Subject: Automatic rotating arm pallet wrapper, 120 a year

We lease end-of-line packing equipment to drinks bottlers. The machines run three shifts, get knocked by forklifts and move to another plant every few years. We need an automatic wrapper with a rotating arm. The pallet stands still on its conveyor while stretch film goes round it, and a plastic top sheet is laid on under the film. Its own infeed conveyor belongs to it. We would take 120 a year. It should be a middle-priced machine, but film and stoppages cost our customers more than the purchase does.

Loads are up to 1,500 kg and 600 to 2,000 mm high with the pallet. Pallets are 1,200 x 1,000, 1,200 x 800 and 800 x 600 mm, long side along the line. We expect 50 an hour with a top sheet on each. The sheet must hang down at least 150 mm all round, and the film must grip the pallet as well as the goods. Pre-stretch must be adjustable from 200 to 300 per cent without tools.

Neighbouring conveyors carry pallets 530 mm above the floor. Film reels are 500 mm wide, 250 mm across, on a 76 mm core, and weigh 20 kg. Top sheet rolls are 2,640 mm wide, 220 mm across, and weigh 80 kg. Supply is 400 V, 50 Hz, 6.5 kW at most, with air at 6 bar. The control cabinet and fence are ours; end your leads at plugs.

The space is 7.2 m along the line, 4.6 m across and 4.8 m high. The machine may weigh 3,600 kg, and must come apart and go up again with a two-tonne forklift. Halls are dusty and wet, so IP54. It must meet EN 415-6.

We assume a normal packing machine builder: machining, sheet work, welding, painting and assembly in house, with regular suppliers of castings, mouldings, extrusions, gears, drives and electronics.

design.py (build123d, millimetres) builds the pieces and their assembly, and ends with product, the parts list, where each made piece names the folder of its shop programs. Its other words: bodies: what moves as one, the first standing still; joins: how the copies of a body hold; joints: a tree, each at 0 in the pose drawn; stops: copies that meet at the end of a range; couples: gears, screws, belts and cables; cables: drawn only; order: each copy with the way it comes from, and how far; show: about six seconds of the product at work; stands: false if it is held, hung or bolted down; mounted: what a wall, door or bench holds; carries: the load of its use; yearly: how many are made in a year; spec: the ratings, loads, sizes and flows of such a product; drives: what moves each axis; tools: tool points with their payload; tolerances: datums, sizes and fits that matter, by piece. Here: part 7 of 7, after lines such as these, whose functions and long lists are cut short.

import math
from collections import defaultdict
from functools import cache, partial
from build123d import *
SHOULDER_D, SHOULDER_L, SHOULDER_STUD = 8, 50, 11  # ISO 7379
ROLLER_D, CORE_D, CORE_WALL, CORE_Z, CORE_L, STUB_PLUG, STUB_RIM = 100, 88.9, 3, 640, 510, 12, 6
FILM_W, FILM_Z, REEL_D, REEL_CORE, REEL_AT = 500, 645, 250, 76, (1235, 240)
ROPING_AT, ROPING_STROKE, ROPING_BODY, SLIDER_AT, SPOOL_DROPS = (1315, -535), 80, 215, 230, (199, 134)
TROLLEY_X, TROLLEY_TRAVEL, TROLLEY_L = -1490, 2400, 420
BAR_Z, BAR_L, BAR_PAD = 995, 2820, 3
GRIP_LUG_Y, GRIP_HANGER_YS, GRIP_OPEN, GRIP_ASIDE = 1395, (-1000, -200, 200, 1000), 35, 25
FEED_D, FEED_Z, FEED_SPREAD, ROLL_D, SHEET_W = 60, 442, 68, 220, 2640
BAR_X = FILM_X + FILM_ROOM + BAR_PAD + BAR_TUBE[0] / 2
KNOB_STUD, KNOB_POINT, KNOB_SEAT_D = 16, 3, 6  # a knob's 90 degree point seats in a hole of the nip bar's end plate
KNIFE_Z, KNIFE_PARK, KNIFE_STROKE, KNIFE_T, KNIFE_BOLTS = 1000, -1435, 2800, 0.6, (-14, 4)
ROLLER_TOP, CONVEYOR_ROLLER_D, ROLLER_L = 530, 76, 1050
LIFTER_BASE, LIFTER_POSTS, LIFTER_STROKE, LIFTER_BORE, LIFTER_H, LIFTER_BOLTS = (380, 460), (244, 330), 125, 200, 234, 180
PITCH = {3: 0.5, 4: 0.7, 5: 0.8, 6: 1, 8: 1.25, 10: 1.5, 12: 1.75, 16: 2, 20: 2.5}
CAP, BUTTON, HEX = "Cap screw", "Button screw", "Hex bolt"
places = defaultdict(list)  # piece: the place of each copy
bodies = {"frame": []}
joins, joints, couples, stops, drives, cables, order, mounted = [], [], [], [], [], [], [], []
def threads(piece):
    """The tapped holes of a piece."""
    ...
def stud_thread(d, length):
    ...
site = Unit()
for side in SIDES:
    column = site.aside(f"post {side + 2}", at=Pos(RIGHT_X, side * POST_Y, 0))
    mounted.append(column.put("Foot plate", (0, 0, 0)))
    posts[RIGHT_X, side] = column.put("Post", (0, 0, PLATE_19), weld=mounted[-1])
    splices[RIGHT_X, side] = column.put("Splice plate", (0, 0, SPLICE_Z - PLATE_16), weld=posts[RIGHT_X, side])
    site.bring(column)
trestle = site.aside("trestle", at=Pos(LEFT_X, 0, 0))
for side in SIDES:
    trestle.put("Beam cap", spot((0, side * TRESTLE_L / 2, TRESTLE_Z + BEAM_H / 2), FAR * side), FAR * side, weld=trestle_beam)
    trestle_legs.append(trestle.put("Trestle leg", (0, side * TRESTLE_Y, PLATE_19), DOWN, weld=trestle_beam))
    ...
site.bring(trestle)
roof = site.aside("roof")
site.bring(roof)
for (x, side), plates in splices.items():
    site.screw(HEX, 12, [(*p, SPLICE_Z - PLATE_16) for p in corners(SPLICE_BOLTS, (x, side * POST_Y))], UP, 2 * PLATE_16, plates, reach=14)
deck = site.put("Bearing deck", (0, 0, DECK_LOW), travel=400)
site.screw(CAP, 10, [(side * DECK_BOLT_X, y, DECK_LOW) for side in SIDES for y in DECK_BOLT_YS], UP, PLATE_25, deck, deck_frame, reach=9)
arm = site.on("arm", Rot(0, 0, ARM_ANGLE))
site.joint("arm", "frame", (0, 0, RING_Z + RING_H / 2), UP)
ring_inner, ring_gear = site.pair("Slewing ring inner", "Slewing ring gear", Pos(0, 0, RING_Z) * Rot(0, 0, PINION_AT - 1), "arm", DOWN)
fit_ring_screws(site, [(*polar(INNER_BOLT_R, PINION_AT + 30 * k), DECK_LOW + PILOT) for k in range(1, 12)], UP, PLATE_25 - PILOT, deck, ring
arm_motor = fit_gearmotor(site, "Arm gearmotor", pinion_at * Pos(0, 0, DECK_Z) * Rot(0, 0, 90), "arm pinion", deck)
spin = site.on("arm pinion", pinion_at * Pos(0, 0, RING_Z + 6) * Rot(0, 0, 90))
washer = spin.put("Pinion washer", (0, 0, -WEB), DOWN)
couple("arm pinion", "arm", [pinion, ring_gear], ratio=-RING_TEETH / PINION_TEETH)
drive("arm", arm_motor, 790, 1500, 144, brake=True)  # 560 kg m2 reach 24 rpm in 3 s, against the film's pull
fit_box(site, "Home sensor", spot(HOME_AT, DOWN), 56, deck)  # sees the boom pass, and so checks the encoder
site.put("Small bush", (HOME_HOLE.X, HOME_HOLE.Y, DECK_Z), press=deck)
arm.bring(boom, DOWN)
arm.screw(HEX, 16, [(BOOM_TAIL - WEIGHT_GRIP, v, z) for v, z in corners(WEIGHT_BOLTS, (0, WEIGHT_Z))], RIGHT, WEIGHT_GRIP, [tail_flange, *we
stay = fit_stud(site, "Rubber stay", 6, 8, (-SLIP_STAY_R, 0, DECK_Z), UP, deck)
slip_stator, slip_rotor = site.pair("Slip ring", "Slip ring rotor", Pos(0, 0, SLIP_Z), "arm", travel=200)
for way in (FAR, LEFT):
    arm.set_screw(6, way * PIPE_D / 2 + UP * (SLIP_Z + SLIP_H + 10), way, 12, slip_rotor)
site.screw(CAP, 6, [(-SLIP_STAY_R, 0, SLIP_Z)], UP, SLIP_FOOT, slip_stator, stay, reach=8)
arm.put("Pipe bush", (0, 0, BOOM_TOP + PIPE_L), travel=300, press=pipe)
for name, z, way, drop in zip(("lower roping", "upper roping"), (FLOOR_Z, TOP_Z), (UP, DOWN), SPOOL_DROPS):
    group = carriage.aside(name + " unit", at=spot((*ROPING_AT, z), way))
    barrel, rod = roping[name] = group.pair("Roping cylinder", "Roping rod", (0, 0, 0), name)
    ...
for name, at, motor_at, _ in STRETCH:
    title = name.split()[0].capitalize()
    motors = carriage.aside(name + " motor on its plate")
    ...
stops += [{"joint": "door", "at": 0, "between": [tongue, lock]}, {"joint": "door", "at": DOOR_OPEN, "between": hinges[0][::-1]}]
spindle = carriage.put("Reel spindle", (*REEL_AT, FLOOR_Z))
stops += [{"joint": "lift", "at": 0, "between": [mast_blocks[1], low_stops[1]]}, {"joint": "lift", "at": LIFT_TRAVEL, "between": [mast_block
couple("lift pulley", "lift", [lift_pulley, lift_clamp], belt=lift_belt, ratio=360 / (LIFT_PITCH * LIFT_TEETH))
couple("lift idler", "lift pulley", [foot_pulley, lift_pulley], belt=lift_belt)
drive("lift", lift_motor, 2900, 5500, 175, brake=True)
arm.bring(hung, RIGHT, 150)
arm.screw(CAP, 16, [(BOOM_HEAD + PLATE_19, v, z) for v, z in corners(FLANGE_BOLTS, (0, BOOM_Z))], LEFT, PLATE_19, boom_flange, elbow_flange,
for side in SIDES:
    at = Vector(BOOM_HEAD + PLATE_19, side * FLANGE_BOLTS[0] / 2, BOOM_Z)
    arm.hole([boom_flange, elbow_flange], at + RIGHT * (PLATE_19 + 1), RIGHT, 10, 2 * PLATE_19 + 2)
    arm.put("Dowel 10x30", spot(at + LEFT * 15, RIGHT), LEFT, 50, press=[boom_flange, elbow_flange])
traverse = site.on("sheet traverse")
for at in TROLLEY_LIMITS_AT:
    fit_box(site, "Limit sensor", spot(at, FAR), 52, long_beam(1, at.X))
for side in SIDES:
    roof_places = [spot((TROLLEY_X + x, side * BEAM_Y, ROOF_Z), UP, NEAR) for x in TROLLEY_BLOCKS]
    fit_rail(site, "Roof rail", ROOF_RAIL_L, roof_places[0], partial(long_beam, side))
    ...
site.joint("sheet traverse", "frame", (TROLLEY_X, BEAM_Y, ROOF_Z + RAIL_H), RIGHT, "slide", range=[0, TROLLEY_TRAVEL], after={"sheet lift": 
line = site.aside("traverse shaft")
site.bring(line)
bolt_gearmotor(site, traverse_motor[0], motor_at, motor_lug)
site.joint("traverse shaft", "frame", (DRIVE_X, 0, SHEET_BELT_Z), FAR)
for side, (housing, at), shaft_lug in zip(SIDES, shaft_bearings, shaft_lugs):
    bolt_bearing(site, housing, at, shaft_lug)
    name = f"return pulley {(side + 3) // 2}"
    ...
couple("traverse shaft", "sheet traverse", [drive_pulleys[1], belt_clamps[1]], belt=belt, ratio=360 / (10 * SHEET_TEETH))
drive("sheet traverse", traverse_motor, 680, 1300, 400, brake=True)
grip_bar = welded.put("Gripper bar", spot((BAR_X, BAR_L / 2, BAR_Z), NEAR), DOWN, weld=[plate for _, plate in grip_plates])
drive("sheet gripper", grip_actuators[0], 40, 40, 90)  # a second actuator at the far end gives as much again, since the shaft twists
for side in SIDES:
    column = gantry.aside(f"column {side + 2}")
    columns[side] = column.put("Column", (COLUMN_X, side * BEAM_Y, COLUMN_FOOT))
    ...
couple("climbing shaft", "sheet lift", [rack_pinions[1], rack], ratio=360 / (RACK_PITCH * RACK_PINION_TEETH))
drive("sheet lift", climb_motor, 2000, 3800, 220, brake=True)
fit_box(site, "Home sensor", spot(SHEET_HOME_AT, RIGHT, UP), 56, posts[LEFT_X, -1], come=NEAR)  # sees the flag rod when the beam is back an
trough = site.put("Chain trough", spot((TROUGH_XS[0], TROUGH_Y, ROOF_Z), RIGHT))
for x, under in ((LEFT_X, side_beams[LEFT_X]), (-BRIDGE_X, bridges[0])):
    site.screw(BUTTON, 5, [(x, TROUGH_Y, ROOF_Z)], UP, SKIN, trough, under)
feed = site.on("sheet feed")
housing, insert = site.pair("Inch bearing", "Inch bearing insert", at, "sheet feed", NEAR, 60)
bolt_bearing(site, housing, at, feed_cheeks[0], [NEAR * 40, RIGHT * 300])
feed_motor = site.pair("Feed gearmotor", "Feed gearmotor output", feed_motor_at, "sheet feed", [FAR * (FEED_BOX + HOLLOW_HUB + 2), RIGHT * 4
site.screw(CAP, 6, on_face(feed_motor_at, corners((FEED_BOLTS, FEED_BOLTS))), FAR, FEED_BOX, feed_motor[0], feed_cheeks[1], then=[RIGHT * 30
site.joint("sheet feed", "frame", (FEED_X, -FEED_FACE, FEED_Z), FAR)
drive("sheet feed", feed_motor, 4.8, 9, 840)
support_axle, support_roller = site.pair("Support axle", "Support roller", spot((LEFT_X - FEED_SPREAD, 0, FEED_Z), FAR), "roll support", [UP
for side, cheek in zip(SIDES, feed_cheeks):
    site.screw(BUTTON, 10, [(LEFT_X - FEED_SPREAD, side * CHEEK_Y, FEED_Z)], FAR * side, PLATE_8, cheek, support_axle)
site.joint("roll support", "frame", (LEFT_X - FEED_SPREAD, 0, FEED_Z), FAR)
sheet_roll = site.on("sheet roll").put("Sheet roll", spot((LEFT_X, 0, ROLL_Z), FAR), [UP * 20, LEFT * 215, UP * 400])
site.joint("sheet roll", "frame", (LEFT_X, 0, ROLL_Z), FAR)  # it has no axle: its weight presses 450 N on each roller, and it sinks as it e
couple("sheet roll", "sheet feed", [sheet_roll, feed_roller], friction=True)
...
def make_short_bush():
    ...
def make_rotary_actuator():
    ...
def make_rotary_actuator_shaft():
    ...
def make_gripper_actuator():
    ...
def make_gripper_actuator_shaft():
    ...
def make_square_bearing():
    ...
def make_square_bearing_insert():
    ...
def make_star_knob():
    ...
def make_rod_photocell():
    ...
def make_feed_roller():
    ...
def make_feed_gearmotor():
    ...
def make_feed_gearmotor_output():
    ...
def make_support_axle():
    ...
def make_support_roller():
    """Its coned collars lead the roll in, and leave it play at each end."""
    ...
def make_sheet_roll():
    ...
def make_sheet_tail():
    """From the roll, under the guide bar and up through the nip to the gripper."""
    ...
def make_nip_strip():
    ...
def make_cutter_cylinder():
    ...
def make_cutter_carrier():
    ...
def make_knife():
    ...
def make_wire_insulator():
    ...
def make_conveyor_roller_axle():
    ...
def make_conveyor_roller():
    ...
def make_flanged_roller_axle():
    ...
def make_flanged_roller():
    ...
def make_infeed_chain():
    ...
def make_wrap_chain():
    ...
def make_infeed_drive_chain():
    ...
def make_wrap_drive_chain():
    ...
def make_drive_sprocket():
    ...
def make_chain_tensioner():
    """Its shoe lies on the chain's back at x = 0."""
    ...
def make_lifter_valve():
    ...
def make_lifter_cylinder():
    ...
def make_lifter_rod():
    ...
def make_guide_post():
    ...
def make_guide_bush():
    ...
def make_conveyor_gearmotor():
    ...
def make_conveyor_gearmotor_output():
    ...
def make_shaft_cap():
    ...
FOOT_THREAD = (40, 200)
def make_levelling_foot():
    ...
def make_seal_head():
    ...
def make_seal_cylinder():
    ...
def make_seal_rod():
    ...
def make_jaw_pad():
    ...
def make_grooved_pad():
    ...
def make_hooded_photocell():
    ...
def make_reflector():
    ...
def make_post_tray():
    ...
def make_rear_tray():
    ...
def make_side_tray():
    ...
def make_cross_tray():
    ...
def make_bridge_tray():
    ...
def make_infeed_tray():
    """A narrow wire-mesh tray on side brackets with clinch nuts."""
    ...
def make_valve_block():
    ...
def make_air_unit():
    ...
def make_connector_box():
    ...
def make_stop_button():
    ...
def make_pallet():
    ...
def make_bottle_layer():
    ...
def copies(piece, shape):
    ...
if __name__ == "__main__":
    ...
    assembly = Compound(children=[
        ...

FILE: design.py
        *copies("Idler", make_idler()),  # Idler
        *copies("Sensing axle", make_sensing_axle()),  # Sensing axle
        *copies("Sensing roller", make_sensing_roller()),  # Sensing roller
        *copies("Ball joint", make_ball_joint()),  # Ball joint
        *copies("Roping cylinder", make_roping_cylinder()),  # Roping cylinder
        *copies("Roping rod", make_roping_rod()),  # Roping rod
        *copies("Sensor bearing", make_sensor_bearing()),  # Sensor bearing
        *copies("Shim ring", make_shim_ring()),  # Shim ring
        *copies("Load cell", make_load_cell()),  # Load cell
        *copies("Load cell amplifier", make_load_cell_amplifier()),  # Load cell amplifier
        *copies("Motor pillar", make_motor_pillar()),  # Motor pillar
        *copies("Cover pillar", make_cover_pillar()),  # Cover pillar
        *copies("Key 8x7x32", make_key_8x7x32()),  # Key 8x7x32
        *copies("Dowel 10x30", make_dowel_10x30()),  # Dowel 10x30
        *copies("Roller pulley", make_roller_pulley()),  # Roller pulley
        *copies("Motor pulley", make_motor_pulley()),  # Motor pulley
        *copies("Slow belt", make_slow_belt()),  # Slow belt
        *copies("Fast belt", make_fast_belt()),  # Fast belt
        *copies("Stretch motor", make_stretch_motor()),  # Stretch motor
        *copies("Stretch motor shaft", make_stretch_motor_shaft()),  # Stretch motor shaft
        *copies("Large washer", make_large_washer()),  # Large washer
        *copies("Thrust washer", make_thrust_washer()),  # Thrust washer
        *copies("Shoulder screw", make_shoulder_screw()),  # Shoulder screw
        *copies("Door hinge", make_door_hinge()),  # Door hinge
        *copies("Door hinge leaf", make_door_hinge_leaf()),  # Door hinge leaf
        *copies("Door lock", make_door_lock()),  # Door lock
        *copies("Lock tongue", make_lock_tongue()),  # Lock tongue
        *copies("Large bush", make_large_bush()),  # Large bush
        *copies("Small bush", make_small_bush()),  # Small bush
        *copies("Pipe bush", make_pipe_bush()),  # Pipe bush
        *copies("Duct bush", make_duct_bush()),  # Duct bush
        *copies("Film reel", make_film_reel()),  # Film reel
        *copies("Traverse gearmotor", make_traverse_gearmotor()),  # Traverse gearmotor
        *copies("Traverse gearmotor output", make_traverse_gearmotor_output()),  # Traverse gearmotor output
        *copies("Climbing gearmotor", make_climbing_gearmotor()),  # Climbing gearmotor
        *copies("Climbing gearmotor output", make_climbing_gearmotor_output()),  # Climbing gearmotor output
        *copies("Traverse pulley", make_traverse_pulley()),  # Traverse pulley
        *copies("Return axle", make_return_axle()),  # Return axle
        *copies("Return pulley", make_return_pulley()),  # Return pulley
        *copies("Traverse belt", make_traverse_belt()),  # Traverse belt

        *copies("Rack", make_rack()),  # Rack
        *copies("Short bush", make_short_bush()),  # Short bush
        *copies("Rotary actuator", make_rotary_actuator()),  # Rotary actuator
        *copies("Rotary actuator shaft", make_rotary_actuator_shaft()),  # Rotary actuator shaft
        *copies("Gripper actuator", make_gripper_actuator()),  # Gripper actuator
        *copies("Gripper actuator shaft", make_gripper_actuator_shaft()),  # Gripper actuator shaft
        *copies("Square bearing", make_square_bearing()),  # Square bearing
        *copies("Square bearing insert", make_square_bearing_insert()),  # Square bearing insert
        *copies("Star knob", make_star_knob()),  # Star knob
        *copies("Rod photocell", make_rod_photocell()),  # Rod photocell
        *copies("Feed roller", make_feed_roller()),  # Feed roller
        *copies("Feed gearmotor", make_feed_gearmotor()),  # Feed gearmotor
        *copies("Feed gearmotor output", make_feed_gearmotor_output()),  # Feed gearmotor output
        *copies("Support axle", make_support_axle()),  # Support axle
        *copies("Support roller", make_support_roller()),  # Support roller
        *copies("Sheet roll", make_sheet_roll()),  # Sheet roll
        *copies("Sheet tail", make_sheet_tail()),  # Sheet tail
        *copies("Nip strip", make_nip_strip()),  # Nip strip
        *copies("Cutter cylinder", make_cutter_cylinder()),  # Cutter cylinder
        *copies("Cutter carrier", make_cutter_carrier()),  # Cutter carrier
        *copies("Knife", make_knife()),  # Knife
        *copies("Wire insulator", make_wire_insulator()),  # Wire insulator
        *copies("Conveyor roller axle", make_conveyor_roller_axle()),  # Conveyor roller axle
        *copies("Conveyor roller", make_conveyor_roller()),  # Conveyor roller
        *copies("Flanged roller axle", make_flanged_roller_axle()),  # Flanged roller axle
        *copies("Flanged roller", make_flanged_roller()),  # Flanged roller
        *copies("Infeed chain", make_infeed_chain()),  # Infeed chain
        *copies("Wrap chain", make_wrap_chain()),  # Wrap chain
        *copies("Infeed drive chain", make_infeed_drive_chain()),  # Infeed drive chain
        *copies("Wrap drive chain", make_wrap_drive_chain()),  # Wrap drive chain
        *copies("Drive sprocket", make_drive_sprocket()),  # Drive sprocket
        *copies("Chain tensioner", make_chain_tensioner()),  # Chain tensioner
        *copies("Lifter valve", make_lifter_valve()),  # Lifter valve
        *copies("Lifter cylinder", make_lifter_cylinder()),  # Lifter cylinder
        *copies("Lifter rod", make_lifter_rod()),  # Lifter rod
        *copies("Guide post", make_guide_post()),  # Guide post
        *copies("Guide bush", make_guide_bush()),  # Guide bush
        *copies("Conveyor gearmotor", make_conveyor_gearmotor()),  # Conveyor gearmotor
        *copies("Conveyor gearmotor output", make_conveyor_gearmotor_output()),  # Conveyor gearmotor output
        *copies("Shaft cap", make_shaft_cap()),  # Shaft cap
        *copies("Levelling foot", make_levelling_foot()),  # Levelling foot
        *copies("Seal head", make_seal_head()),  # Seal head
        *copies("Seal cylinder", make_seal_cylinder()),  # Seal cylinder
        *copies("Seal rod", make_seal_rod()),  # Seal rod
        *copies("Jaw pad", make_jaw_pad()),  # Jaw pad
        *copies("Grooved pad", make_grooved_pad()),  # Grooved pad
        *copies("Hooded photocell", make_hooded_photocell()),  # Hooded photocell
        *copies("Reflector", make_reflector()),  # Reflector
        *copies("Post tray", make_post_tray()),  # Post tray
        *copies("Rear tray", make_rear_tray()),  # Rear tray
        *copies("Side tray", make_side_tray()),  # Side tray
        *copies("Cross tray", make_cross_tray()),  # Cross tray
        *copies("Bridge tray", make_bridge_tray()),  # Bridge tray
        *copies("Infeed tray", make_infeed_tray()),  # Infeed tray
        *copies("Valve block", make_valve_block()),  # Valve block
        *copies("Air unit", make_air_unit()),  # Air unit
        *copies("Connector box", make_connector_box()),  # Connector box
        *copies("Stop button", make_stop_button()),  # Stop button
        *copies("Pallet", make_pallet()),  # Pallet
        *copies("Bottle layer", make_bottle_layer()),  # Bottle layer
        *copies("Button screw M4x6", button_screw(4, 6)),  # Button screw M4x6
        *copies("Button screw M4x8", button_screw(4, 8)),  # Button screw M4x8
        *copies("Button screw M5x6", button_screw(5, 6)),  # Button screw M5x6
        *copies("Button screw M5x8", button_screw(5, 8)),  # Button screw M5x8
        *copies("Button screw M5x12", button_screw(5, 12)),  # Button screw M5x12
        *copies("Button screw M5x14", button_screw(5, 14)),  # Button screw M5x14
        *copies("Button screw M5x18", button_screw(5, 18)),  # Button screw M5x18
        *copies("Button screw M6x10", button_screw(6, 10)),  # Button screw M6x10
        *copies("Button screw M6x12", button_screw(6, 12)),  # Button screw M6x12
        *copies("Button screw M6x14", button_screw(6, 14)),  # Button screw M6x14
        *copies("Button screw M6x18", button_screw(6, 18)),  # Button screw M6x18
        *copies("Button screw M6x25", button_screw(6, 25)),  # Button screw M6x25
        *copies("Button screw M8x8", button_screw(8, 8)),  # Button screw M8x8
        *copies("Button screw M8x10", button_screw(8, 10)),  # Button screw M8x10
        *copies("Button screw M8x12", button_screw(8, 12)),  # Button screw M8x12
        *copies("Button screw M8x16", button_screw(8, 16)),  # Button screw M8x16
        *copies("Button screw M8x22", button_screw(8, 22)),  # Button screw M8x22
        *copies("Button screw M10x18", button_screw(10, 18)),  # Button screw M10x18
        *copies("Button screw M10x20", button_screw(10, 20)),  # Button screw M10x20
        *copies("Button screw M10x25", button_screw(10, 25)),  # Button screw M10x25
        *copies("Cap screw M3x6", cap_screw(3, 6)),  # Cap screw M3x6
        *copies("Cap screw M5x10", cap_screw(5, 10)),  # Cap screw M5x10
        *copies("Cap screw M5x12", cap_screw(5, 12)),  # Cap screw M5x12
        *copies("Cap screw M5x16", cap_screw(5, 16)),  # Cap screw M5x16
        *copies("Cap screw M5x25", cap_screw(5, 25)),  # Cap screw M5x25
        *copies("Cap screw M5x30", cap_screw(5, 30)),  # Cap screw M5x30
        *copies("Cap screw M6x14", cap_screw(6, 14)),  # Cap screw M6x14
        *copies("Cap screw M6x22", cap_screw(6, 22)),  # Cap screw M6x22
        *copies("Cap screw M6x35", cap_screw(6, 35)),  # Cap screw M6x35
        *copies("Cap screw M6x80", cap_screw(6, 80)),  # Cap screw M6x80
        *copies("Cap screw M6x90", cap_screw(6, 90)),  # Cap screw M6x90
        *copies("Cap screw M8x14", cap_screw(8, 14)),  # Cap screw M8x14
        *copies("Cap screw M8x22", cap_screw(8, 22)),  # Cap screw M8x22
        *copies("Cap screw M10x20", cap_screw(10, 20)),  # Cap screw M10x20
        *copies("Cap screw M10x22", cap_screw(10, 22)),  # Cap screw M10x22
        *copies("Cap screw M10x25", cap_screw(10, 25)),  # Cap screw M10x25
        *copies("Cap screw M10x35", cap_screw(10, 35)),  # Cap screw M10x35
        *copies("Cap screw M12x25", cap_screw(12, 25)),  # Cap screw M12x25
        *copies("Cap screw M12x30", cap_screw(12, 30)),  # Cap screw M12x30
        *copies("Cap screw M12x45", cap_screw(12, 45)),  # Cap screw M12x45
        *copies("Cap screw M16x35", cap_screw(16, 35)),  # Cap screw M16x35
        *copies("Hex bolt M8x16", hex_bolt(8, 16)),  # Hex bolt M8x16
        *copies("Hex bolt M10x20", hex_bolt(10, 20)),  # Hex bolt M10x20
        *copies("Hex bolt M10x22", hex_bolt(10, 22)),  # Hex bolt M10x22
        *copies("Hex bolt M10x25", hex_bolt(10, 25)),  # Hex bolt M10x25
        *copies("Hex bolt M12x30", hex_bolt(12, 30)),  # Hex bolt M12x30
        *copies("Hex bolt M12x50", hex_bolt(12, 50)),  # Hex bolt M12x50
        *copies("Hex bolt M16x140", hex_bolt(16, 140)),  # Hex bolt M16x140
        *copies("Nut M10", nut(10)),  # Nut M10
        *copies("Nut M12", nut(12)),  # Nut M12
        *copies("Nut M16", nut(16)),  # Nut M16
        *copies("Nut M20", nut(20)),  # Nut M20
        *copies("Washer M12", washer(12)),  # Washer M12
        *copies("Set screw M6x6", set_screw(6, 6)),  # Set screw M6x6
        *copies("Set screw M6x8", set_screw(6, 8)),  # Set screw M6x8
        *copies("Set screw M6x12", set_screw(6, 12)),  # Set screw M6x12
        *copies("Set screw M8x12", set_screw(8, 12)),  # Set screw M8x12
        *copies("Spring pin 6x32", spring_pin(6, 32)),  # Spring pin 6x32
        *copies("Spring pin 6x40", spring_pin(6, 40)),  # Spring pin 6x40
        *copies("Spring pin 6x50", spring_pin(6, 50)),  # Spring pin 6x50
    ])

STEEL, SHEET_STEEL, C45, STAINLESS = "mild steel S235", "steel DC01", "steel C45", "stainless steel 304"
GALVANISED, ALUMINIUM, ACETAL, RUBBER = "galvanised steel DX51D", "aluminium 6061-T6", "acetal (POM)", "rubber NBR"
GREY, STEEL_GREY, BLUE, BLACK, RED, MOTOR, ZINC = "#b4b6bb paint", "#8b9097 paint", "#18244a paint", "#1c1c1e paint", "#a8231c paint", "#46525c paint", "zinc steel"


def made(folder, material, finish):
    return {"folder": folder, "material": material, "finish": finish}


def bought(piece, name, grams, finish, stud=None, **more):
    listed = threads(piece) + ([stud] if stud else [])
    return {"bought": name, "grams": grams, "finish": finish, **({"threads": listed} if listed else {}), **more}


pieces = {
    "Foot plate": made("foot_plate", STEEL, GREY),
    "Post": made("post", STEEL, GREY),
    "Short post": made("short_post", STEEL, GREY),
    "Post head": made("post_head", STEEL, GREY),
    "Splice plate": made("splice_plate", STEEL, GREY),
    "Post cap": made("post_cap", STEEL, GREY),
    "Beam cap": made("beam_cap", STEEL, GREY),
    "Knee": made("knee", STEEL, GREY),
    "Trestle beam": made("trestle_beam", STEEL, GREY),
    "Trestle leg": made("trestle_leg", STEEL, GREY),
    "Pocket beam": made("pocket_beam", STEEL, GREY),
    "Left beam": made("left_beam", STEEL, GREY),
    "Right beam": made("right_beam", STEEL, GREY),
    "Side beam": made("side_beam", STEEL, GREY),
    "Bridge": made("bridge", STEEL, GREY),
    "Fork pocket": made("fork_pocket", STEEL, GREY),
    "Deck rib": made("deck_rib", STEEL, GREY),
    "Deck frame": made("deck_frame", STEEL, GREY),
    "Bearing deck": made("bearing_deck", STEEL, GREY),
    "Shaft lug": made("shaft_lug", STEEL, GREY),
    "Motor lug": made("motor_lug", STEEL, GREY),
    "Return lug": made("return_lug", STEEL, GREY),
    "Cradle beam": made("cradle_beam", STEEL, GREY),
    "Cradle leg": made("cradle_leg", STEEL, GREY),
    "Cradle foot": made("cradle_foot", STEEL, GREY),
    "Feed cheek": made("feed_cheek", STEEL, GREY),
    "Loading arm": made("loading_arm", STEEL, GREY),
    "Keeper socket": made("keeper_socket", STEEL, GREY),
    "Socket floor": made("socket_floor", STEEL, GREY),
    "Keeper peg": made("keeper_peg", STEEL, ZINC),
    "Cutter cheek": made("cutter_cheek", STEEL, GREY),
    "Cutter beam": made("cutter_beam", STEEL, GREY),
    "Nip bar": made("nip_bar", STEEL, GREY),
    "Nip plate": made("nip_plate", STEEL, GREY),
    "Guide bar": made("guide_bar", STEEL, GREY),
    "Arm pinion": made("arm_pinion", C45, "blackened steel"),
    "Pinion washer": made("pinion_washer", STEEL, ZINC),
    "Boom": made("boom", STEEL, BLUE),
    "Hub flange": made("hub_flange", STEEL, BLUE),
    "Hub pipe": made("hub_pipe", STEEL, BLUE),
    "Hub gusset": made("hub_gusset", STEEL, BLUE),
    "Tail flange": made("tail_flange", STEEL, BLUE),
    "Counterweight": made("counterweight", STEEL, BLACK),
    "Boom flange": made("boom_flange", STEEL, BLUE),
    "Elbow flange": made("elbow_flange", STEEL, BLUE),
    "Mast": made("mast", STEEL, BLUE),
    "Bearing cheek": made("bearing_cheek", STEEL, BLUE),
    "Motor cheek": made("motor_cheek", STEEL, BLUE),
    "Foot cheek": made("foot_cheek", STEEL, BLUE),
    "Tension bar": made("tension_bar", STEEL, BLUE),
    "Arrester pad": made("arrester_pad", STEEL, BLUE),
    "Sensor pad": made("sensor_pad", STEEL, BLUE),
    "End stop": made("end_stop", STEEL, ZINC),
    "Stop pad": made("stop_pad", RUBBER, "black rubber"),
    "Elbow cover": made("elbow_cover", GALVANISED, ZINC),
    "Carriage base": made("carriage_base", STEEL, BLACK),
    "Carriage slide": made("carriage_slide", STEEL, BLACK),
    "Slide lug": made("slide_lug", STEEL, BLACK),
    "Anchor lug": made("anchor_lug", STEEL, BLACK),
    "Box bracket": made("box_bracket", STEEL, BLACK),
    "Carriage top": made("carriage_top", STEEL, BLACK),
    "Slow motor plate": made("slow_motor_plate", STEEL, ZINC),
    "Fast motor plate": made("fast_motor_plate", STEEL, ZINC),
    "Pulley washer": made("pulley_washer", STEEL, ZINC),
    "Cover lid": made("cover_lid", SHEET_STEEL, BLACK),
    "Outer skirt": made("outer_skirt", SHEET_STEEL, BLACK),
    "Inner skirt": made("inner_skirt", SHEET_STEEL, BLACK),
    "Carriage guard": made("carriage_guard", SHEET_STEEL, BLACK),
    "Door post": made("door_post", STEEL, BLACK),
    "Roller core": made("roller_core", STEEL, "steel"),
    "Lower stub": made("lower_stub", ALUMINIUM, "aluminium"),
    "Upper stub": made("upper_stub", ALUMINIUM, "aluminium"),
    "Roller shaft": made("roller_shaft", STEEL, "steel"),
    "Tie rod": made("tie_rod", STAINLESS, "steel"),
    "Roping slider": made("roping_slider", ACETAL, "white plastic"),
    "Roping strap": made("roping_strap", STAINLESS, "steel"),
    "Roping spool": made("roping_spool", ACETAL, "white plastic"),
    "Sensor bush": made("sensor_bush", ALUMINIUM, "aluminium"),
    "Bearing spacer": made("bearing_spacer", ALUMINIUM, "aluminium"),
    "Sensor pivot": made("sensor_pivot", STEEL, "steel"),
    "Sensor arm": made("sensor_arm", STEEL, "steel"),
    "Sensor lever": made("sensor_lever", STEEL, ZINC),
    "Reel spindle": made("reel_spindle", C45, ZINC),
    "Lower cone": made("lower_cone", ACETAL, "white plastic"),
    "Upper cone": made("upper_cone", ACETAL, "white plastic"),
    "Trolley back": made("trolley_back", STEEL, BLUE),
    "Trolley top": made("trolley_top", STEEL, BLUE),
    "Trolley bottom": made("trolley_bottom", STEEL, BLUE),
    "Trolley rib": made("trolley_rib", STEEL, BLUE),
    "Cover stud": made("cover_stud", STEEL, BLUE),
    "Duct stud": made("duct_stud", STEEL, BLUE),
    "Trolley cover": made("trolley_cover", SHEET_STEEL, BLACK),
    "Hanger": made("hanger", STEEL, BLUE),
    "Hanger strut": made("hanger_strut", STEEL, BLUE),
    "Column": made("column", STAINLESS, "steel"),
    "Tapped bar": made("tapped_bar", STAINLESS, "steel"),
    "Cross tie": made("cross_tie", STEEL, GREY),
    "Tie plate": made("tie_plate", STEEL, ZINC),
    "Traverse shaft": made("traverse_shaft", C45, "steel"),
    "Climbing shaft": made("climbing_shaft", C45, "steel"),
    "Rack pinion": made("rack_pinion", C45, "blackened steel"),
    "Cross beam": made("cross_beam", STEEL, STEEL_GREY),
    "Pad spacer": made("pad_spacer", STEEL, STEEL_GREY),
    "Slide pad": made("slide_pad", STEEL, STEEL_GREY),
    "Lift bearing lug": made("lift_bearing_lug", STEEL, STEEL_GREY),
    "Lift motor lug": made("lift_motor_lug", STEEL, STEEL_GREY),
    "Finder arm": made("finder_arm", STEEL, STEEL_GREY),
    "Finder rod": made("finder_rod", STEEL, STEEL_GREY),
    "Flag rod": made("flag_rod", STEEL, STEEL_GREY),
    "Chain bracket": made("chain_bracket", STEEL, STEEL_GREY),
    "Gripper hanger": made("gripper_hanger", STEEL, STEEL_GREY),
    "Gripper lug": made("gripper_lug", STEEL, STEEL_GREY),
    "Gripper bar": made("gripper_bar", STEEL, BLUE),
    "Gripper pad": made("gripper_pad", RUBBER, "black rubber"),
    "Gripper shaft": made("gripper_shaft", C45, "steel"),
    "Paddle": made("paddle", STAINLESS, "steel"),
    "Cable duct": made("cable_duct", STEEL, ZINC),
    "Chain arm": made("chain_arm", STEEL, ZINC),
    "Chain trough": made("chain_trough", GALVANISED, ZINC),
    "Knife arm": made("knife_arm", STAINLESS, "steel"),
    "Knife guard": made("knife_guard", SHEET_STEEL, GREY),
    "Infeed channel": made("infeed_channel", STEEL, GREY),
    "Channel cap": made("channel_cap", STEEL, GREY),
    "Infeed guard": made("infeed_guard", SHEET_STEEL, GREY),
    "Wrap guard": made("wrap_guard", SHEET_STEEL, GREY),
    "Wrap channel A": made("wrap_channel_a", STEEL, GREY),
    "Wrap channel B": made("wrap_channel_b", STEEL, GREY),
    "Infeed chain case A": made("infeed_chain_case_a", GALVANISED, ZINC),
    "Infeed chain case B": made("infeed_chain_case_b", GALVANISED, ZINC),
    "Wrap chain case A": made("wrap_chain_case_a", GALVANISED, ZINC),
    "Wrap chain case B": made("wrap_chain_case_b", GALVANISED, ZINC),
    "Cross member": made("cross_member", STEEL, GREY),
    "Leg": made("leg", STEEL, GREY),
    "Leg cap": made("leg_cap", STEEL, GREY),
    "Leg pad": made("leg_pad", STEEL, GREY),
    "End bar": made("end_bar", STEEL, GREY),
    "Red bar": made("end_bar", STEEL, RED),
    "Bar plate": made("bar_plate", STEEL, GREY),
    "Drive housing": made("drive_housing", STEEL, BLACK),
    "Housing lid": made("housing_lid", STEEL, BLACK),
    "Bearing hanger": made("bearing_hanger", STEEL, BLACK),
    "Sprocket guard": made("sprocket_guard", SHEET_STEEL, BLACK),
    "Guard floor": made("guard_floor", SHEET_STEEL, BLACK),
    "Lifter cheek": made("lifter_cheek", STEEL, STEEL_GREY),
    "Cheek cover": made("cheek_cover", STEEL, STEEL_GREY),
    "Drive flap": made("drive_flap", SHEET_STEEL, BLACK),
    "Hatch": made("hatch", SHEET_STEEL, GREY),
    "Window cover": made("window_cover", SHEET_STEEL, GREY),
    "Lifter base": made("lifter_base", STEEL, STEEL_GREY),
    "Table plate": made("table_plate", STEEL, STEEL_GREY),
    "Table tube": made("table_tube", STEEL, STEEL_GREY),
    "Lifter blade": made("lifter_blade", STEEL, STEEL_GREY),
    "Hood": made("hood", SHEET_STEEL, GREY),
    "Hood lid": made("hood_lid", SHEET_STEEL, GREY),
    "Rod holder": made("rod_holder", ALUMINIUM, "aluminium"),
    "Cross clamp": made("cross_clamp", ALUMINIUM, "aluminium"),
    "Sensor rod": made("sensor_rod", C45, ZINC),
    "Clamp back": made("clamp_back", STEEL, STEEL_GREY),
    "Clamp front": made("clamp_front", STEEL, STEEL_GREY),
    "Clamp shelf": made("clamp_shelf", STEEL, STEEL_GREY),
    "Seal bracket": made("seal_bracket", STEEL, STEEL_GREY),
    "Clamp jaw": made("clamp_jaw", ALUMINIUM, BLACK),
    "Wire jaw": made("wire_jaw", ALUMINIUM, BLACK),
    "Rest lug": made("rest_lug", STEEL, STEEL_GREY),
    "Jaw gear": made("jaw_gear", C45, "blackened steel"),
    "Jaw pin": made("jaw_pin", C45, "steel"),
    "Jaw shaft": made("jaw_shaft", C45, "steel"),
    "Seal arm": made("seal_arm", STEEL, GREY),
    "Seal post": made("seal_post", STEEL, GREY),
    "Seal plate": made("seal_plate", STEEL, GREY),
    "Slewing ring inner": bought("Slewing ring inner", "four-point slewing ring 460, outer teeth module 5 x 90, lip-sealed", 15000, "blackened steel"),
    "Slewing ring gear": bought("Slewing ring gear", "four-point slewing ring 460, outer teeth module 5 x 90, lip-sealed", 24000, "blackened steel"),
    "Arm gearmotor": bought("Arm gearmotor", "bevel gear motor 400 V 2.2 kW 12:1 with brake and absolute encoder", 46000, MOTOR),
    "Arm gearmotor output": bought("Arm gearmotor output", "bevel gear motor 400 V 2.2 kW 12:1 with brake and absolute encoder", 3000, "steel"),
    "Slip ring": bought("Slip ring", "through-bore slip ring 400 V 18 ways 10 A with field bus and air passage", 3200, "aluminium"),
    "Slip ring rotor": bought("Slip ring rotor", "through-bore slip ring 400 V 18 ways 10 A with field bus and air passage", 1500, "black plastic"),
    "Rubber stay": bought("Rubber stay", "rubber mount 20 x 30, 40 Shore, M6 stud and thread", 20, "black rubber", stud=stud_thread(6, 8)),
    "Rubber buffer": bought("Rubber buffer", "rubber buffer 20 x 30 with M6 stud", 17, "black rubber", stud=stud_thread(6, 8)),
    "Home sensor": bought("Home sensor", "inductive sensor 24 V 40 x 40 x 67, range 20", 180, "black plastic"),
    "Limit sensor": bought("Limit sensor", "inductive sensor 24 V flat 26 x 36, range 8", 50, "black plastic"),
    "Photocell": bought("Photocell", "photocell 24 V with background suppression", 60, "black plastic"),
    "Terminal box": bought("Terminal box", "terminal box IP65 240 x 120 x 84 with partition, 40 terminals, 11 glands M20 to M32 and field bus module", 1500, "light grey plastic"),
    "Bus module": bought("Bus module", "field bus module IP67 24 V with eight M12 sockets", 250, "light grey plastic"),
    "Mast rail": bought("Mast rail", "dry-running sliding guide size 20, hard-anodised rail, 7 kN a block", 1900, "aluminium"),
    "Column rail": bought("Column rail", "self-aligning track roller guide size 20 for unmachined seats, 3 kN a block", 5100, "steel"),
    "Roof rail": bought("Roof rail", "self-aligning track roller guide size 20 for unmachined seats, 3 kN a block", 6000, "steel"),
    "Guide block": bought("Guide block", "self-aligning track roller guide size 20 for unmachined seats, 3 kN a block", 300, "steel"),
    "Sliding block": bought("Sliding block", "dry-running sliding guide size 20, hard-anodised rail, 7 kN a block", 190, "aluminium"),
    "Floating block": bought("Floating block", "dry-running sliding guide size 20, hard-anodised rail, 7 kN a block, floating 1 mm", 190, "aluminium"),
    "Earth lug": bought("Earth lug", "earth ring terminal M5 for 6 mm2, with toothed washer", 4, "zinc steel"),
    "Lift gearmotor": bought("Lift gearmotor", "worm gear motor 400 V 0.75 kW 40:1 with brake and absolute encoder", 19000, MOTOR),
    "Lift gearmotor output": bought("Lift gearmotor output", "worm gear motor 400 V 0.75 kW 40:1 with brake and absolute encoder", 1800, "steel"),
    "Lift pulley": bought("Lift pulley", "timing pulley 8M 38 teeth for 36 belt, bore 25 with keyway", 2100, "steel"),
    "Lift idler axle": bought("Lift idler axle", "idler pulley 8M 38 teeth on ball bearings with axle", 300, "steel"),
    "Lift idler": bought("Lift idler", "idler pulley 8M 38 teeth on ball bearings with axle", 800, "aluminium"),
    "Lift belt": bought("Lift belt", "timing belt 8M 36 wide, carbon cord, 6 kN working pull, 6504 long", 1100, "black rubber"),
    "Lift clamp": bought("Lift clamp", "toothed belt clamp 8M 36, 240 long", 1600, "zinc steel"),
    "Fall arrester": bought("Fall arrester", "load arrester for 250 kg with 3 m of steel rope, speed catch, shock absorber and 24 V trip switch", 4500, "yellow paint"),
    "Eye bolt": bought("Eye bolt", "eye bolt DIN 580 M12", 180, "zinc steel", stud=stud_thread(12, 18)),
    "Belt clamp": bought("Belt clamp", "belt clamp and tensioner T10 32", 220, "aluminium"),
    "Flange bearing": bought("Flange bearing", "two-bolt flange bearing PCJTY25, sealed, with set screw", 450, "dark grey paint"),
    "Flange bearing insert": bought("Flange bearing insert", "two-bolt flange bearing PCJTY25, sealed, with set screw", 180, "steel"),
    "Inch bearing": bought("Inch bearing", "two-bolt flange bearing PCJTY 1 inch, sealed, with set screw", 450, "dark grey paint"),
    "Inch bearing insert": bought("Inch bearing insert", "two-bolt flange bearing PCJTY 1 inch, sealed, with set screw", 180, "steel"),
    "Roller sleeve": bought("Roller sleeve", "polyurethane roller sleeve 100 x 89 x 500", 950, "black rubber"),
    "Idler axle": bought("Idler axle", "aluminium guide roller 38 x 630 on ball bearings with axle", 800, "steel"),
    "Idler": bought("Idler", "aluminium guide roller 38 x 630 on ball bearings with axle", 550, "aluminium"),
    "Sensing axle": bought("Sensing axle", "aluminium guide roller 38 x 600 on ball bearings with axle", 1200, "steel"),
    "Sensing roller": bought("Sensing roller", "aluminium guide roller 38 x 600 on ball bearings with axle", 530, "aluminium"),
    "Ball joint": bought("Ball joint", "spherical plain bearing GE 12", 15, "steel"),
    "Roping cylinder": bought("Roping cylinder", "air cylinder 32 x 80, 6 bar, with foot block, 24 V valve and reed switches", 480, "aluminium"),
    "Roping rod": bought("Roping rod", "air cylinder 32 x 80, 6 bar, with foot block, 24 V valve and reed switches", 130, "chrome"),
    "Sensor bearing": {"bought": "BEARING 6004"},
    "Shim ring": bought("Shim ring", "support washer DIN 988 20 x 28 x 2", 5, "steel"),
    "Load cell": bought("Load cell", "block load cell 30 kg for side force, 350 ohm bridge, with overload stop", 80, "aluminium"),
    "Load cell amplifier": bought("Load cell amplifier", "load cell amplifier 24 V in a sealed box IP65 with two glands M12", 220, "aluminium"),
    "Motor pillar": bought("Motor pillar", "hexagon spacer M8 x 100, male and female", 110, "zinc steel", stud=stud_thread(8, 9)),
    "Cover pillar": bought("Cover pillar", "hexagon spacer M8 x 75, male and female", 85, "zinc steel", stud=stud_thread(8, 14)),
    "Key 8x7x32": bought("Key 8x7x32", "parallel key DIN 6885 A 8 x 7 x 32", 13, "steel"),
    "Dowel 10x30": {"bought": "ISO2338 10x30"},
    "Roller pulley": bought("Roller pulley", "timing pulley HTD 5M 80 teeth for 15 belt, bore 1 inch with keyway", 600, "aluminium"),
    "Motor pulley": bought("Motor pulley", "timing pulley HTD 5M 20 teeth for 15 belt, bore 14 with keyway", 70, "steel"),
    "Slow belt": bought("Slow belt", "timing belt HTD 5M 15 wide, 475 long", 28, "black rubber"),
    "Fast belt": bought("Fast belt", "timing belt HTD 5M 15 wide, 540 long", 31, "black rubber"),
    "Stretch motor": bought("Stretch motor", "three-phase motor IEC 71 B14 400 V 0.55 kW with encoder", 6500, MOTOR),
    "Stretch motor shaft": bought("Stretch motor shaft", "three-phase motor IEC 71 B14 400 V 0.55 kW with encoder", 1900, "steel"),
    "Large washer": bought("Large washer", "large washer ISO 7093 M6", 3, "zinc steel"),
    "Thrust washer": bought("Thrust washer", "hardened washer 26 x 50 x 2", 22, "steel"),
    "Shoulder screw": bought("Shoulder screw", "shoulder screw ISO 7379 8 x 50, M6", 27, "blackened steel", stud=stud_thread(6, SHOULDER_STUD)),
    "Door hinge": bought("Door hinge", "hinge 50 x 64 with tapped leaves and a stop at 110 degrees", 85, "black paint"),
    "Door hinge leaf": bought("Door hinge leaf", "hinge 50 x 64 with tapped leaves and a stop at 110 degrees", 65, "black paint"),
    "Door lock": bought("Door lock", "safety door lock 24 V, two channels, with tongue", 160, "red plastic"),
    "Lock tongue": bought("Lock tongue", "safety door lock 24 V, two channels, with tongue", 35, "steel"),
    "Large bush": bought("Large bush", "rubber cable bush 56", 12, "black rubber"),
    "Small bush": bought("Small bush", "rubber cable bush 20", 3, "black rubber"),
    "Pipe bush": bought("Pipe bush", "rubber cable sleeve 45 x 300 with collar", 100, "black rubber"),
    "Duct bush": bought("Duct bush", "rubber cable bush for 2 inch square tube", 20, "black rubber"),
    "Film reel": bought("Film reel", "stretch film reel 500 x 250 on a 76 core", 20000, "white plastic", prop=True),
    "Traverse gearmotor": bought("Traverse gearmotor", "worm gear motor 400 V 0.37 kW 30:1 with brake, absolute encoder and hollow shaft", 10500, MOTOR),
    "Traverse gearmotor output": bought("Traverse gearmotor output", "worm gear motor 400 V 0.37 kW 30:1 with brake, absolute encoder and hollow shaft", 900, "steel"),
    "Climbing gearmotor": bought("Climbing gearmotor", "worm gear motor 400 V 0.55 kW 20:1 with brake, absolute encoder and hollow shaft", 13000, MOTOR),
    "Climbing gearmotor output": bought("Climbing gearmotor output", "worm gear motor 400 V 0.55 kW 20:1 with brake, absolute encoder and hollow shaft", 900, "steel"),
    "Traverse pulley": bought("Traverse pulley", "timing pulley T10 54 teeth for 32 belt, bore 1 inch", 2300, "aluminium"),
    "Return axle": bought("Return axle", "idler pulley T10 54 teeth on ball bearings with axle", 150, "steel"),
    "Return pulley": bought("Return pulley", "idler pulley T10 54 teeth on ball bearings with axle", 2100, "aluminium"),
    "Traverse belt": bought("Traverse belt", "timing belt T10 32 wide, steel cord, 7140 long", 1050, "white plastic"),
    "Rack": bought("Rack", "steel rack module 2.5, 19 x 32 x 2120, hardened", 9200, "blackened steel"),
    "Short bush": bought("Short bush", "sintered bronze flanged bush 3/4 x 7/8 x 3/8 inch", 10, "bronze"),
    "Rotary actuator": bought("Rotary actuator", "rotary air actuator 40 Nm at 6 bar, hollow shaft, adjustable stops, throttles, pilot check valves, 24 V valve and reed switches", 2300, "black anodised aluminium"),
    "Rotary actuator shaft": bought("Rotary actuator shaft", "rotary air actuator 40 Nm at 6 bar, hollow shaft, adjustable stops, throttles, pilot check valves, 24 V valve and reed switches", 600, "steel"),
    "Gripper actuator": bought("Gripper actuator", "rotary air actuator 40 Nm at 6 bar, 3/4 inch square bore, adjustable stops, 24 V valve and reed switches", 2300, "black anodised aluminium"),
    "Gripper actuator shaft": bought("Gripper actuator shaft", "rotary air actuator 40 Nm at 6 bar, 3/4 inch square bore, adjustable stops, 24 V valve and reed switches", 600, "steel"),
    "Square bearing": bought("Square bearing", "self-aligning two-bolt flange bearing, 3/4 inch square bore", 160, "dark grey paint"),
    "Square bearing insert": bought("Square bearing insert", "self-aligning two-bolt flange bearing, 3/4 inch square bore", 110, "steel"),
    "Star knob": bought("Star knob", "star knob 40 with M8 x 16 stud, cone point", 25, "black plastic", stud=stud_thread(8, KNOB_STUD - KNOB_POINT)),
    "Rod photocell": bought("Rod photocell", "photocell 24 V with rod clamp", 150, "zinc steel"),
    "Feed roller": bought("Feed roller", "steel roller 60 x 2710 with 1 inch journals", 9500, "zinc steel"),
    "Feed gearmotor": bought("Feed gearmotor", "hypoid gear motor 400 V 0.09 kW 10:1 with encoder and hollow shaft", 4200, MOTOR),
    "Feed gearmotor output": bought("Feed gearmotor output", "hypoid gear motor 400 V 0.09 kW 10:1 with encoder and hollow shaft", 500, "steel"),
    "Support axle": bought("Support axle", "steel roller 60 x 2710 with coned set collars, ball bearings and axle", 4000, "steel"),
    "Support roller": bought("Support roller", "steel roller 60 x 2710 with coned set collars, ball bearings and axle", 8000, "zinc steel"),
    "Sheet roll": bought("Sheet roll", "polyethylene top sheet roll 2640 x 220 on a 76 core", 80000, "white plastic"),
    "Sheet tail": bought("Sheet tail", "free end of the polyethylene top sheet", 100, "#d9d6d0 plastic", prop=True, flexible=True),
    "Nip strip": bought("Nip strip", "inflatable rubber clamp strip 15 x 2640, with 1 bar regulator and 24 V valve", 450, "black rubber"),
    "Cutter cylinder": bought("Cutter cylinder", "rodless air cylinder 25 x 2800, 6 bar, with side supports, end cushions, 24 V valve and reed switches", 6500, "aluminium"),
    "Cutter carrier": bought("Cutter carrier", "rodless air cylinder 25 x 2800, 6 bar, with side supports, end cushions, 24 V valve and reed switches", 300, "aluminium"),
    "Knife": bought("Knife", "hardened film knife 64 x 20 x 0.6, bevelled at 20 degrees", 5, "steel"),
    "Wire insulator": bought("Wire insulator", "sprung ceramic insulator M6 for a hot wire", 20, "white plastic", stud=stud_thread(6, 8)),
    "Conveyor roller axle": bought("Conveyor roller axle", "pallet conveyor roller 76 x 3 x 1050 for 3 kN with two 5/8 inch sprockets, sealed bearings and axle", 3100, "steel"),
    "Conveyor roller": bought("Conveyor roller", "pallet conveyor roller 76 x 3 x 1050 for 3 kN with two 5/8 inch sprockets, sealed bearings and axle", 6900, "zinc steel"),
    "Flanged roller axle": bought("Flanged roller axle", "pallet conveyor roller 76 x 3 x 1050 for 3 kN with guide flanges, two 5/8 inch sprockets, sealed bearings and axle", 3100, "steel"),
    "Flanged roller": bought("Flanged roller", "pallet conveyor roller 76 x 3 x 1050 for 3 kN with guide flanges, two 5/8 inch sprockets, sealed bearings and axle", 7800, "zinc steel"),
    "Infeed chain": bought("Infeed chain", "roller chain 10B-1, 31 links", 460, "blackened steel"),
    "Wrap chain": bought("Wrap chain", "roller chain 10B-1, 28 links", 420, "blackened steel"),
    "Infeed drive chain": bought("Infeed drive chain", "roller chain 10B-1, 54 links", 810, "blackened steel"),
    "Wrap drive chain": bought("Wrap drive chain", "roller chain 10B-1, 52 links", 780, "blackened steel"),
    "Drive sprocket": bought("Drive sprocket", "sprocket 10B 12 teeth, bore 25 with keyway", 330, "steel"),
    "Chain tensioner": bought("Chain tensioner", "sprung chain tensioner with plastic shoe for 10B-1", 180, "black plastic"),
    "Lifter valve": bought("Lifter valve", "air valve 5/2 24 V with pilot check valves and throttles", 600, "aluminium"),
    "Lifter cylinder": bought("Lifter cylinder", "air cylinder 200 x 125, 6 bar, with foot flange and reed switches", 12000, "aluminium"),
    "Lifter rod": bought("Lifter rod", "air cylinder 200 x 125, 6 bar, with foot flange and reed switches", 5000, "chrome"),
    "Guide post": bought("Guide post", "guide post 38 x 430 with flanged plain bush", 4400, "chrome"),
    "Guide bush": bought("Guide bush", "guide post 38 x 430 with flanged plain bush", 1900, "zinc steel"),
    "Conveyor gearmotor": bought("Conveyor gearmotor", "worm gear motor 400 V 0.55 kW 25:1", 13500, RED),
    "Conveyor gearmotor output": bought("Conveyor gearmotor output", "worm gear motor 400 V 0.55 kW 25:1", 1700, "steel"),
    "Shaft cap": bought("Shaft cap", "gearbox shaft cover 80", 120, "light grey plastic"),
    "Levelling foot": bought("Levelling foot", "levelling foot 85 with M20 stud", 800, "zinc steel", stud={"male": True, "d": 20, "pitch": PITCH[20], "from": [0, 0, FOOT_THREAD[0]], "to": [0, 0, FOOT_THREAD[1]]}),
    "Seal head": bought("Seal head", "seal head 24 V 150 W with PTFE ball pad, thermostat, thermal fuse and M6 stud", 450, "black plastic", stud=stud_thread(6, 7)),
    "Seal cylinder": bought("Seal cylinder", "air cylinder 25 x 300 with 1.5 bar regulator, 24 V valve and reed switches", 850, "aluminium"),
    "Seal rod": bought("Seal rod", "air cylinder 25 x 300 with 1.5 bar regulator, 24 V valve and reed switches", 350, "chrome"),
    "Jaw pad": bought("Jaw pad", "rubber tongue profile 19 x 10", 140, "black rubber"),
    "Grooved pad": bought("Grooved pad", "rubber groove profile 19 x 10", 105, "black rubber"),
    "Hooded photocell": bought("Hooded photocell", "photocell 24 V with background suppression, in a hood with rod clamp", 450, "zinc steel"),
    "Reflector": bought("Reflector", "round reflector 84 with rod clamp", 120, "light grey plastic"),
    "Post tray": bought("Post tray", "wire-mesh cable tray 100 x 60 x 4100 with feet", 4200, "zinc steel"),
    "Rear tray": bought("Rear tray", "wire-mesh cable tray 100 x 60 x 3200 with feet", 3300, "zinc steel"),
    "Side tray": bought("Side tray", "wire-mesh cable tray 100 x 60 x 1700 with feet", 1800, "zinc steel"),
    "Cross tray": bought("Cross tray", "wire-mesh cable tray 100 x 60 x 3750 with feet", 3900, "zinc steel"),
    "Bridge tray": bought("Bridge tray", "wire-mesh cable tray 100 x 60 x 900 with feet", 1000, "zinc steel"),
    "Infeed tray": bought("Infeed tray", "wire-mesh cable tray 60 x 60 x 2400 with side brackets", 1300, "zinc steel"),
    "Valve block": bought("Valve block", "valve terminal 24 V with six 3/2 valves", 2600, "#7f9498 paint"),
    "Air unit": bought("Air unit", "filter regulator 6 bar with gauge, pressure switch and 24 V dump valve", 1100, "light grey plastic"),
    "Connector box": bought("Connector box", "mains inlet 400 V 16 A: box IP65 with glands, two keyed 46-pole plugs and air couplings", 2800, "light grey paint"),
    "Stop button": bought("Stop button", "emergency stop button 24 V, two channels, in a box", 250, "yellow plastic"),
    "Pallet": bought("Pallet", "wooden pallet 1200 x 800", 25000, "#1d3550 paint", prop=True),
    "Bottle layer": bought("Bottle layer", "96 bottles of 2 litres on a slip sheet", 200000, "#e8891e plastic", prop=True),
}
STANDARDS = {CAP: "ISO4762", BUTTON: "ISO7380", HEX: "ISO4017", "Set screw": "ISO4026", "Nut": "ISO4032", "Washer": "ISO7089", "Spring pin": "spring pin ISO 8752"}

for piece in places:
    kind, _, size = piece.rpartition(" ")
    if kind in STANDARDS:
        pieces[piece] = {"bought": f"{STANDARDS[kind]} {size}", "finish": ZINC}

FILM_TURN = 4600  # degrees of the fast roller for one turn of film round the load
STRETCH_RATIO = 3  # 200 % pre-stretch
CLAMP_TURN, CLAMP_LIFT = 177 / 360, 70  # where arm and carriage stop, with the film across the clamp and along its wire
SEAL_TOUCH = 26  # how far the seal head is pushed out to meet a load 800 wide
SHEET_CUT = 1300  # length of the top sheet
DISCHARGE = 1600  # degrees of the rollers that take the pallet away


def wrapping(turns):
    """Where the arm, the rollers and the reel stand after so many turns."""
    slow = turns * FILM_TURN / STRETCH_RATIO
    return {"arm": -360 * turns, "fast roller": -turns * FILM_TURN, "slow roller": slow, "reel": -slow * ROLLER_D / REEL_D}


product = {
    "name": "Automatic rotary arm pallet wrapper with top sheet unit",
    "yearly": 120,
    "pieces": pieces,
    "bodies": bodies,
    "joins": joins,
    "joints": joints,
    "stops": stops,
    "couples": couples,
    "drives": drives,
    "cables": cables,
    "order": order,
    "tools": [{"on": spindle, "at": arm.point((*REEL_AT, FILM_Z + FILM_W / 2)), "payload_kg": 20}, {"on": grip_bar, "at": [BAR_X, 0, BAR_Z], "payload_kg": 2}],
    "stands": False,
    "mounted": mounted,  # the foot plates are anchored; the conveyors' feet only stand on the floor
    "carries": [{"on": wrap_rollers[11:21], "newtons": 15000}, {"on": blades, "newtons": 15000}],
    "show": [
        {"move": {"pallet lifter": LIFTER_STROKE}, "seconds": 0.3},
        {"move": {**wrapping(2), "lift": 1550, "sheet lift": SHEET_CUT, "sheet feed": -360 * SHEET_CUT / (math.pi * FEED_D)}, "seconds": 1.6, "steady": True},
        {"move": {"sheet cutter": KNIFE_STROKE}, "seconds": 0.3},
        {"move": {"sheet traverse": TROLLEY_TRAVEL - 20, "sheet cutter": 0}, "seconds": 0.6},
        {"move": {"sheet gripper": GRIP_OPEN}, "seconds": 0.2},
        {"move": {"sheet traverse": GRIP_ASIDE}, "seconds": 0.5},
        {"move": {**wrapping(4), "lift": 0, "sheet lift": 0, "lower roping": ROPING_STROKE}, "seconds": 1.6, "steady": True},
        {"move": {**wrapping(4 + CLAMP_TURN), "lift": CLAMP_LIFT, "lower roping": 0, "upper roping": ROPING_STROKE, "sheet traverse": 0}, "seconds": 0.5},
        {"move": {"sheet gripper": 0, "clamp": 90}, "seconds": 0.3},
        {"move": {"seal arm": 90, "seal pusher": SEAL_TOUCH}, "seconds": 0.3},
        {"move": {"seal arm": 0, "seal pusher": 0, "upper roping": 0}, "seconds": 0.2},
        {"move": {"pallet lifter": 0}, "seconds": 0.3},
        {"move": {"wrap drive": DISCHARGE, "infeed drive": -DISCHARGE, "pallet": DISCHARGE / 360 * math.pi * CONVEYOR_ROLLER_D}, "seconds": 0.8},
    ],
    "tolerances": {"together": [["Boom flange", "Elbow flange"]]},
    "spec": {"grams": 2800000, "volts": 400, "watts": 6500, "ip": 54},
}
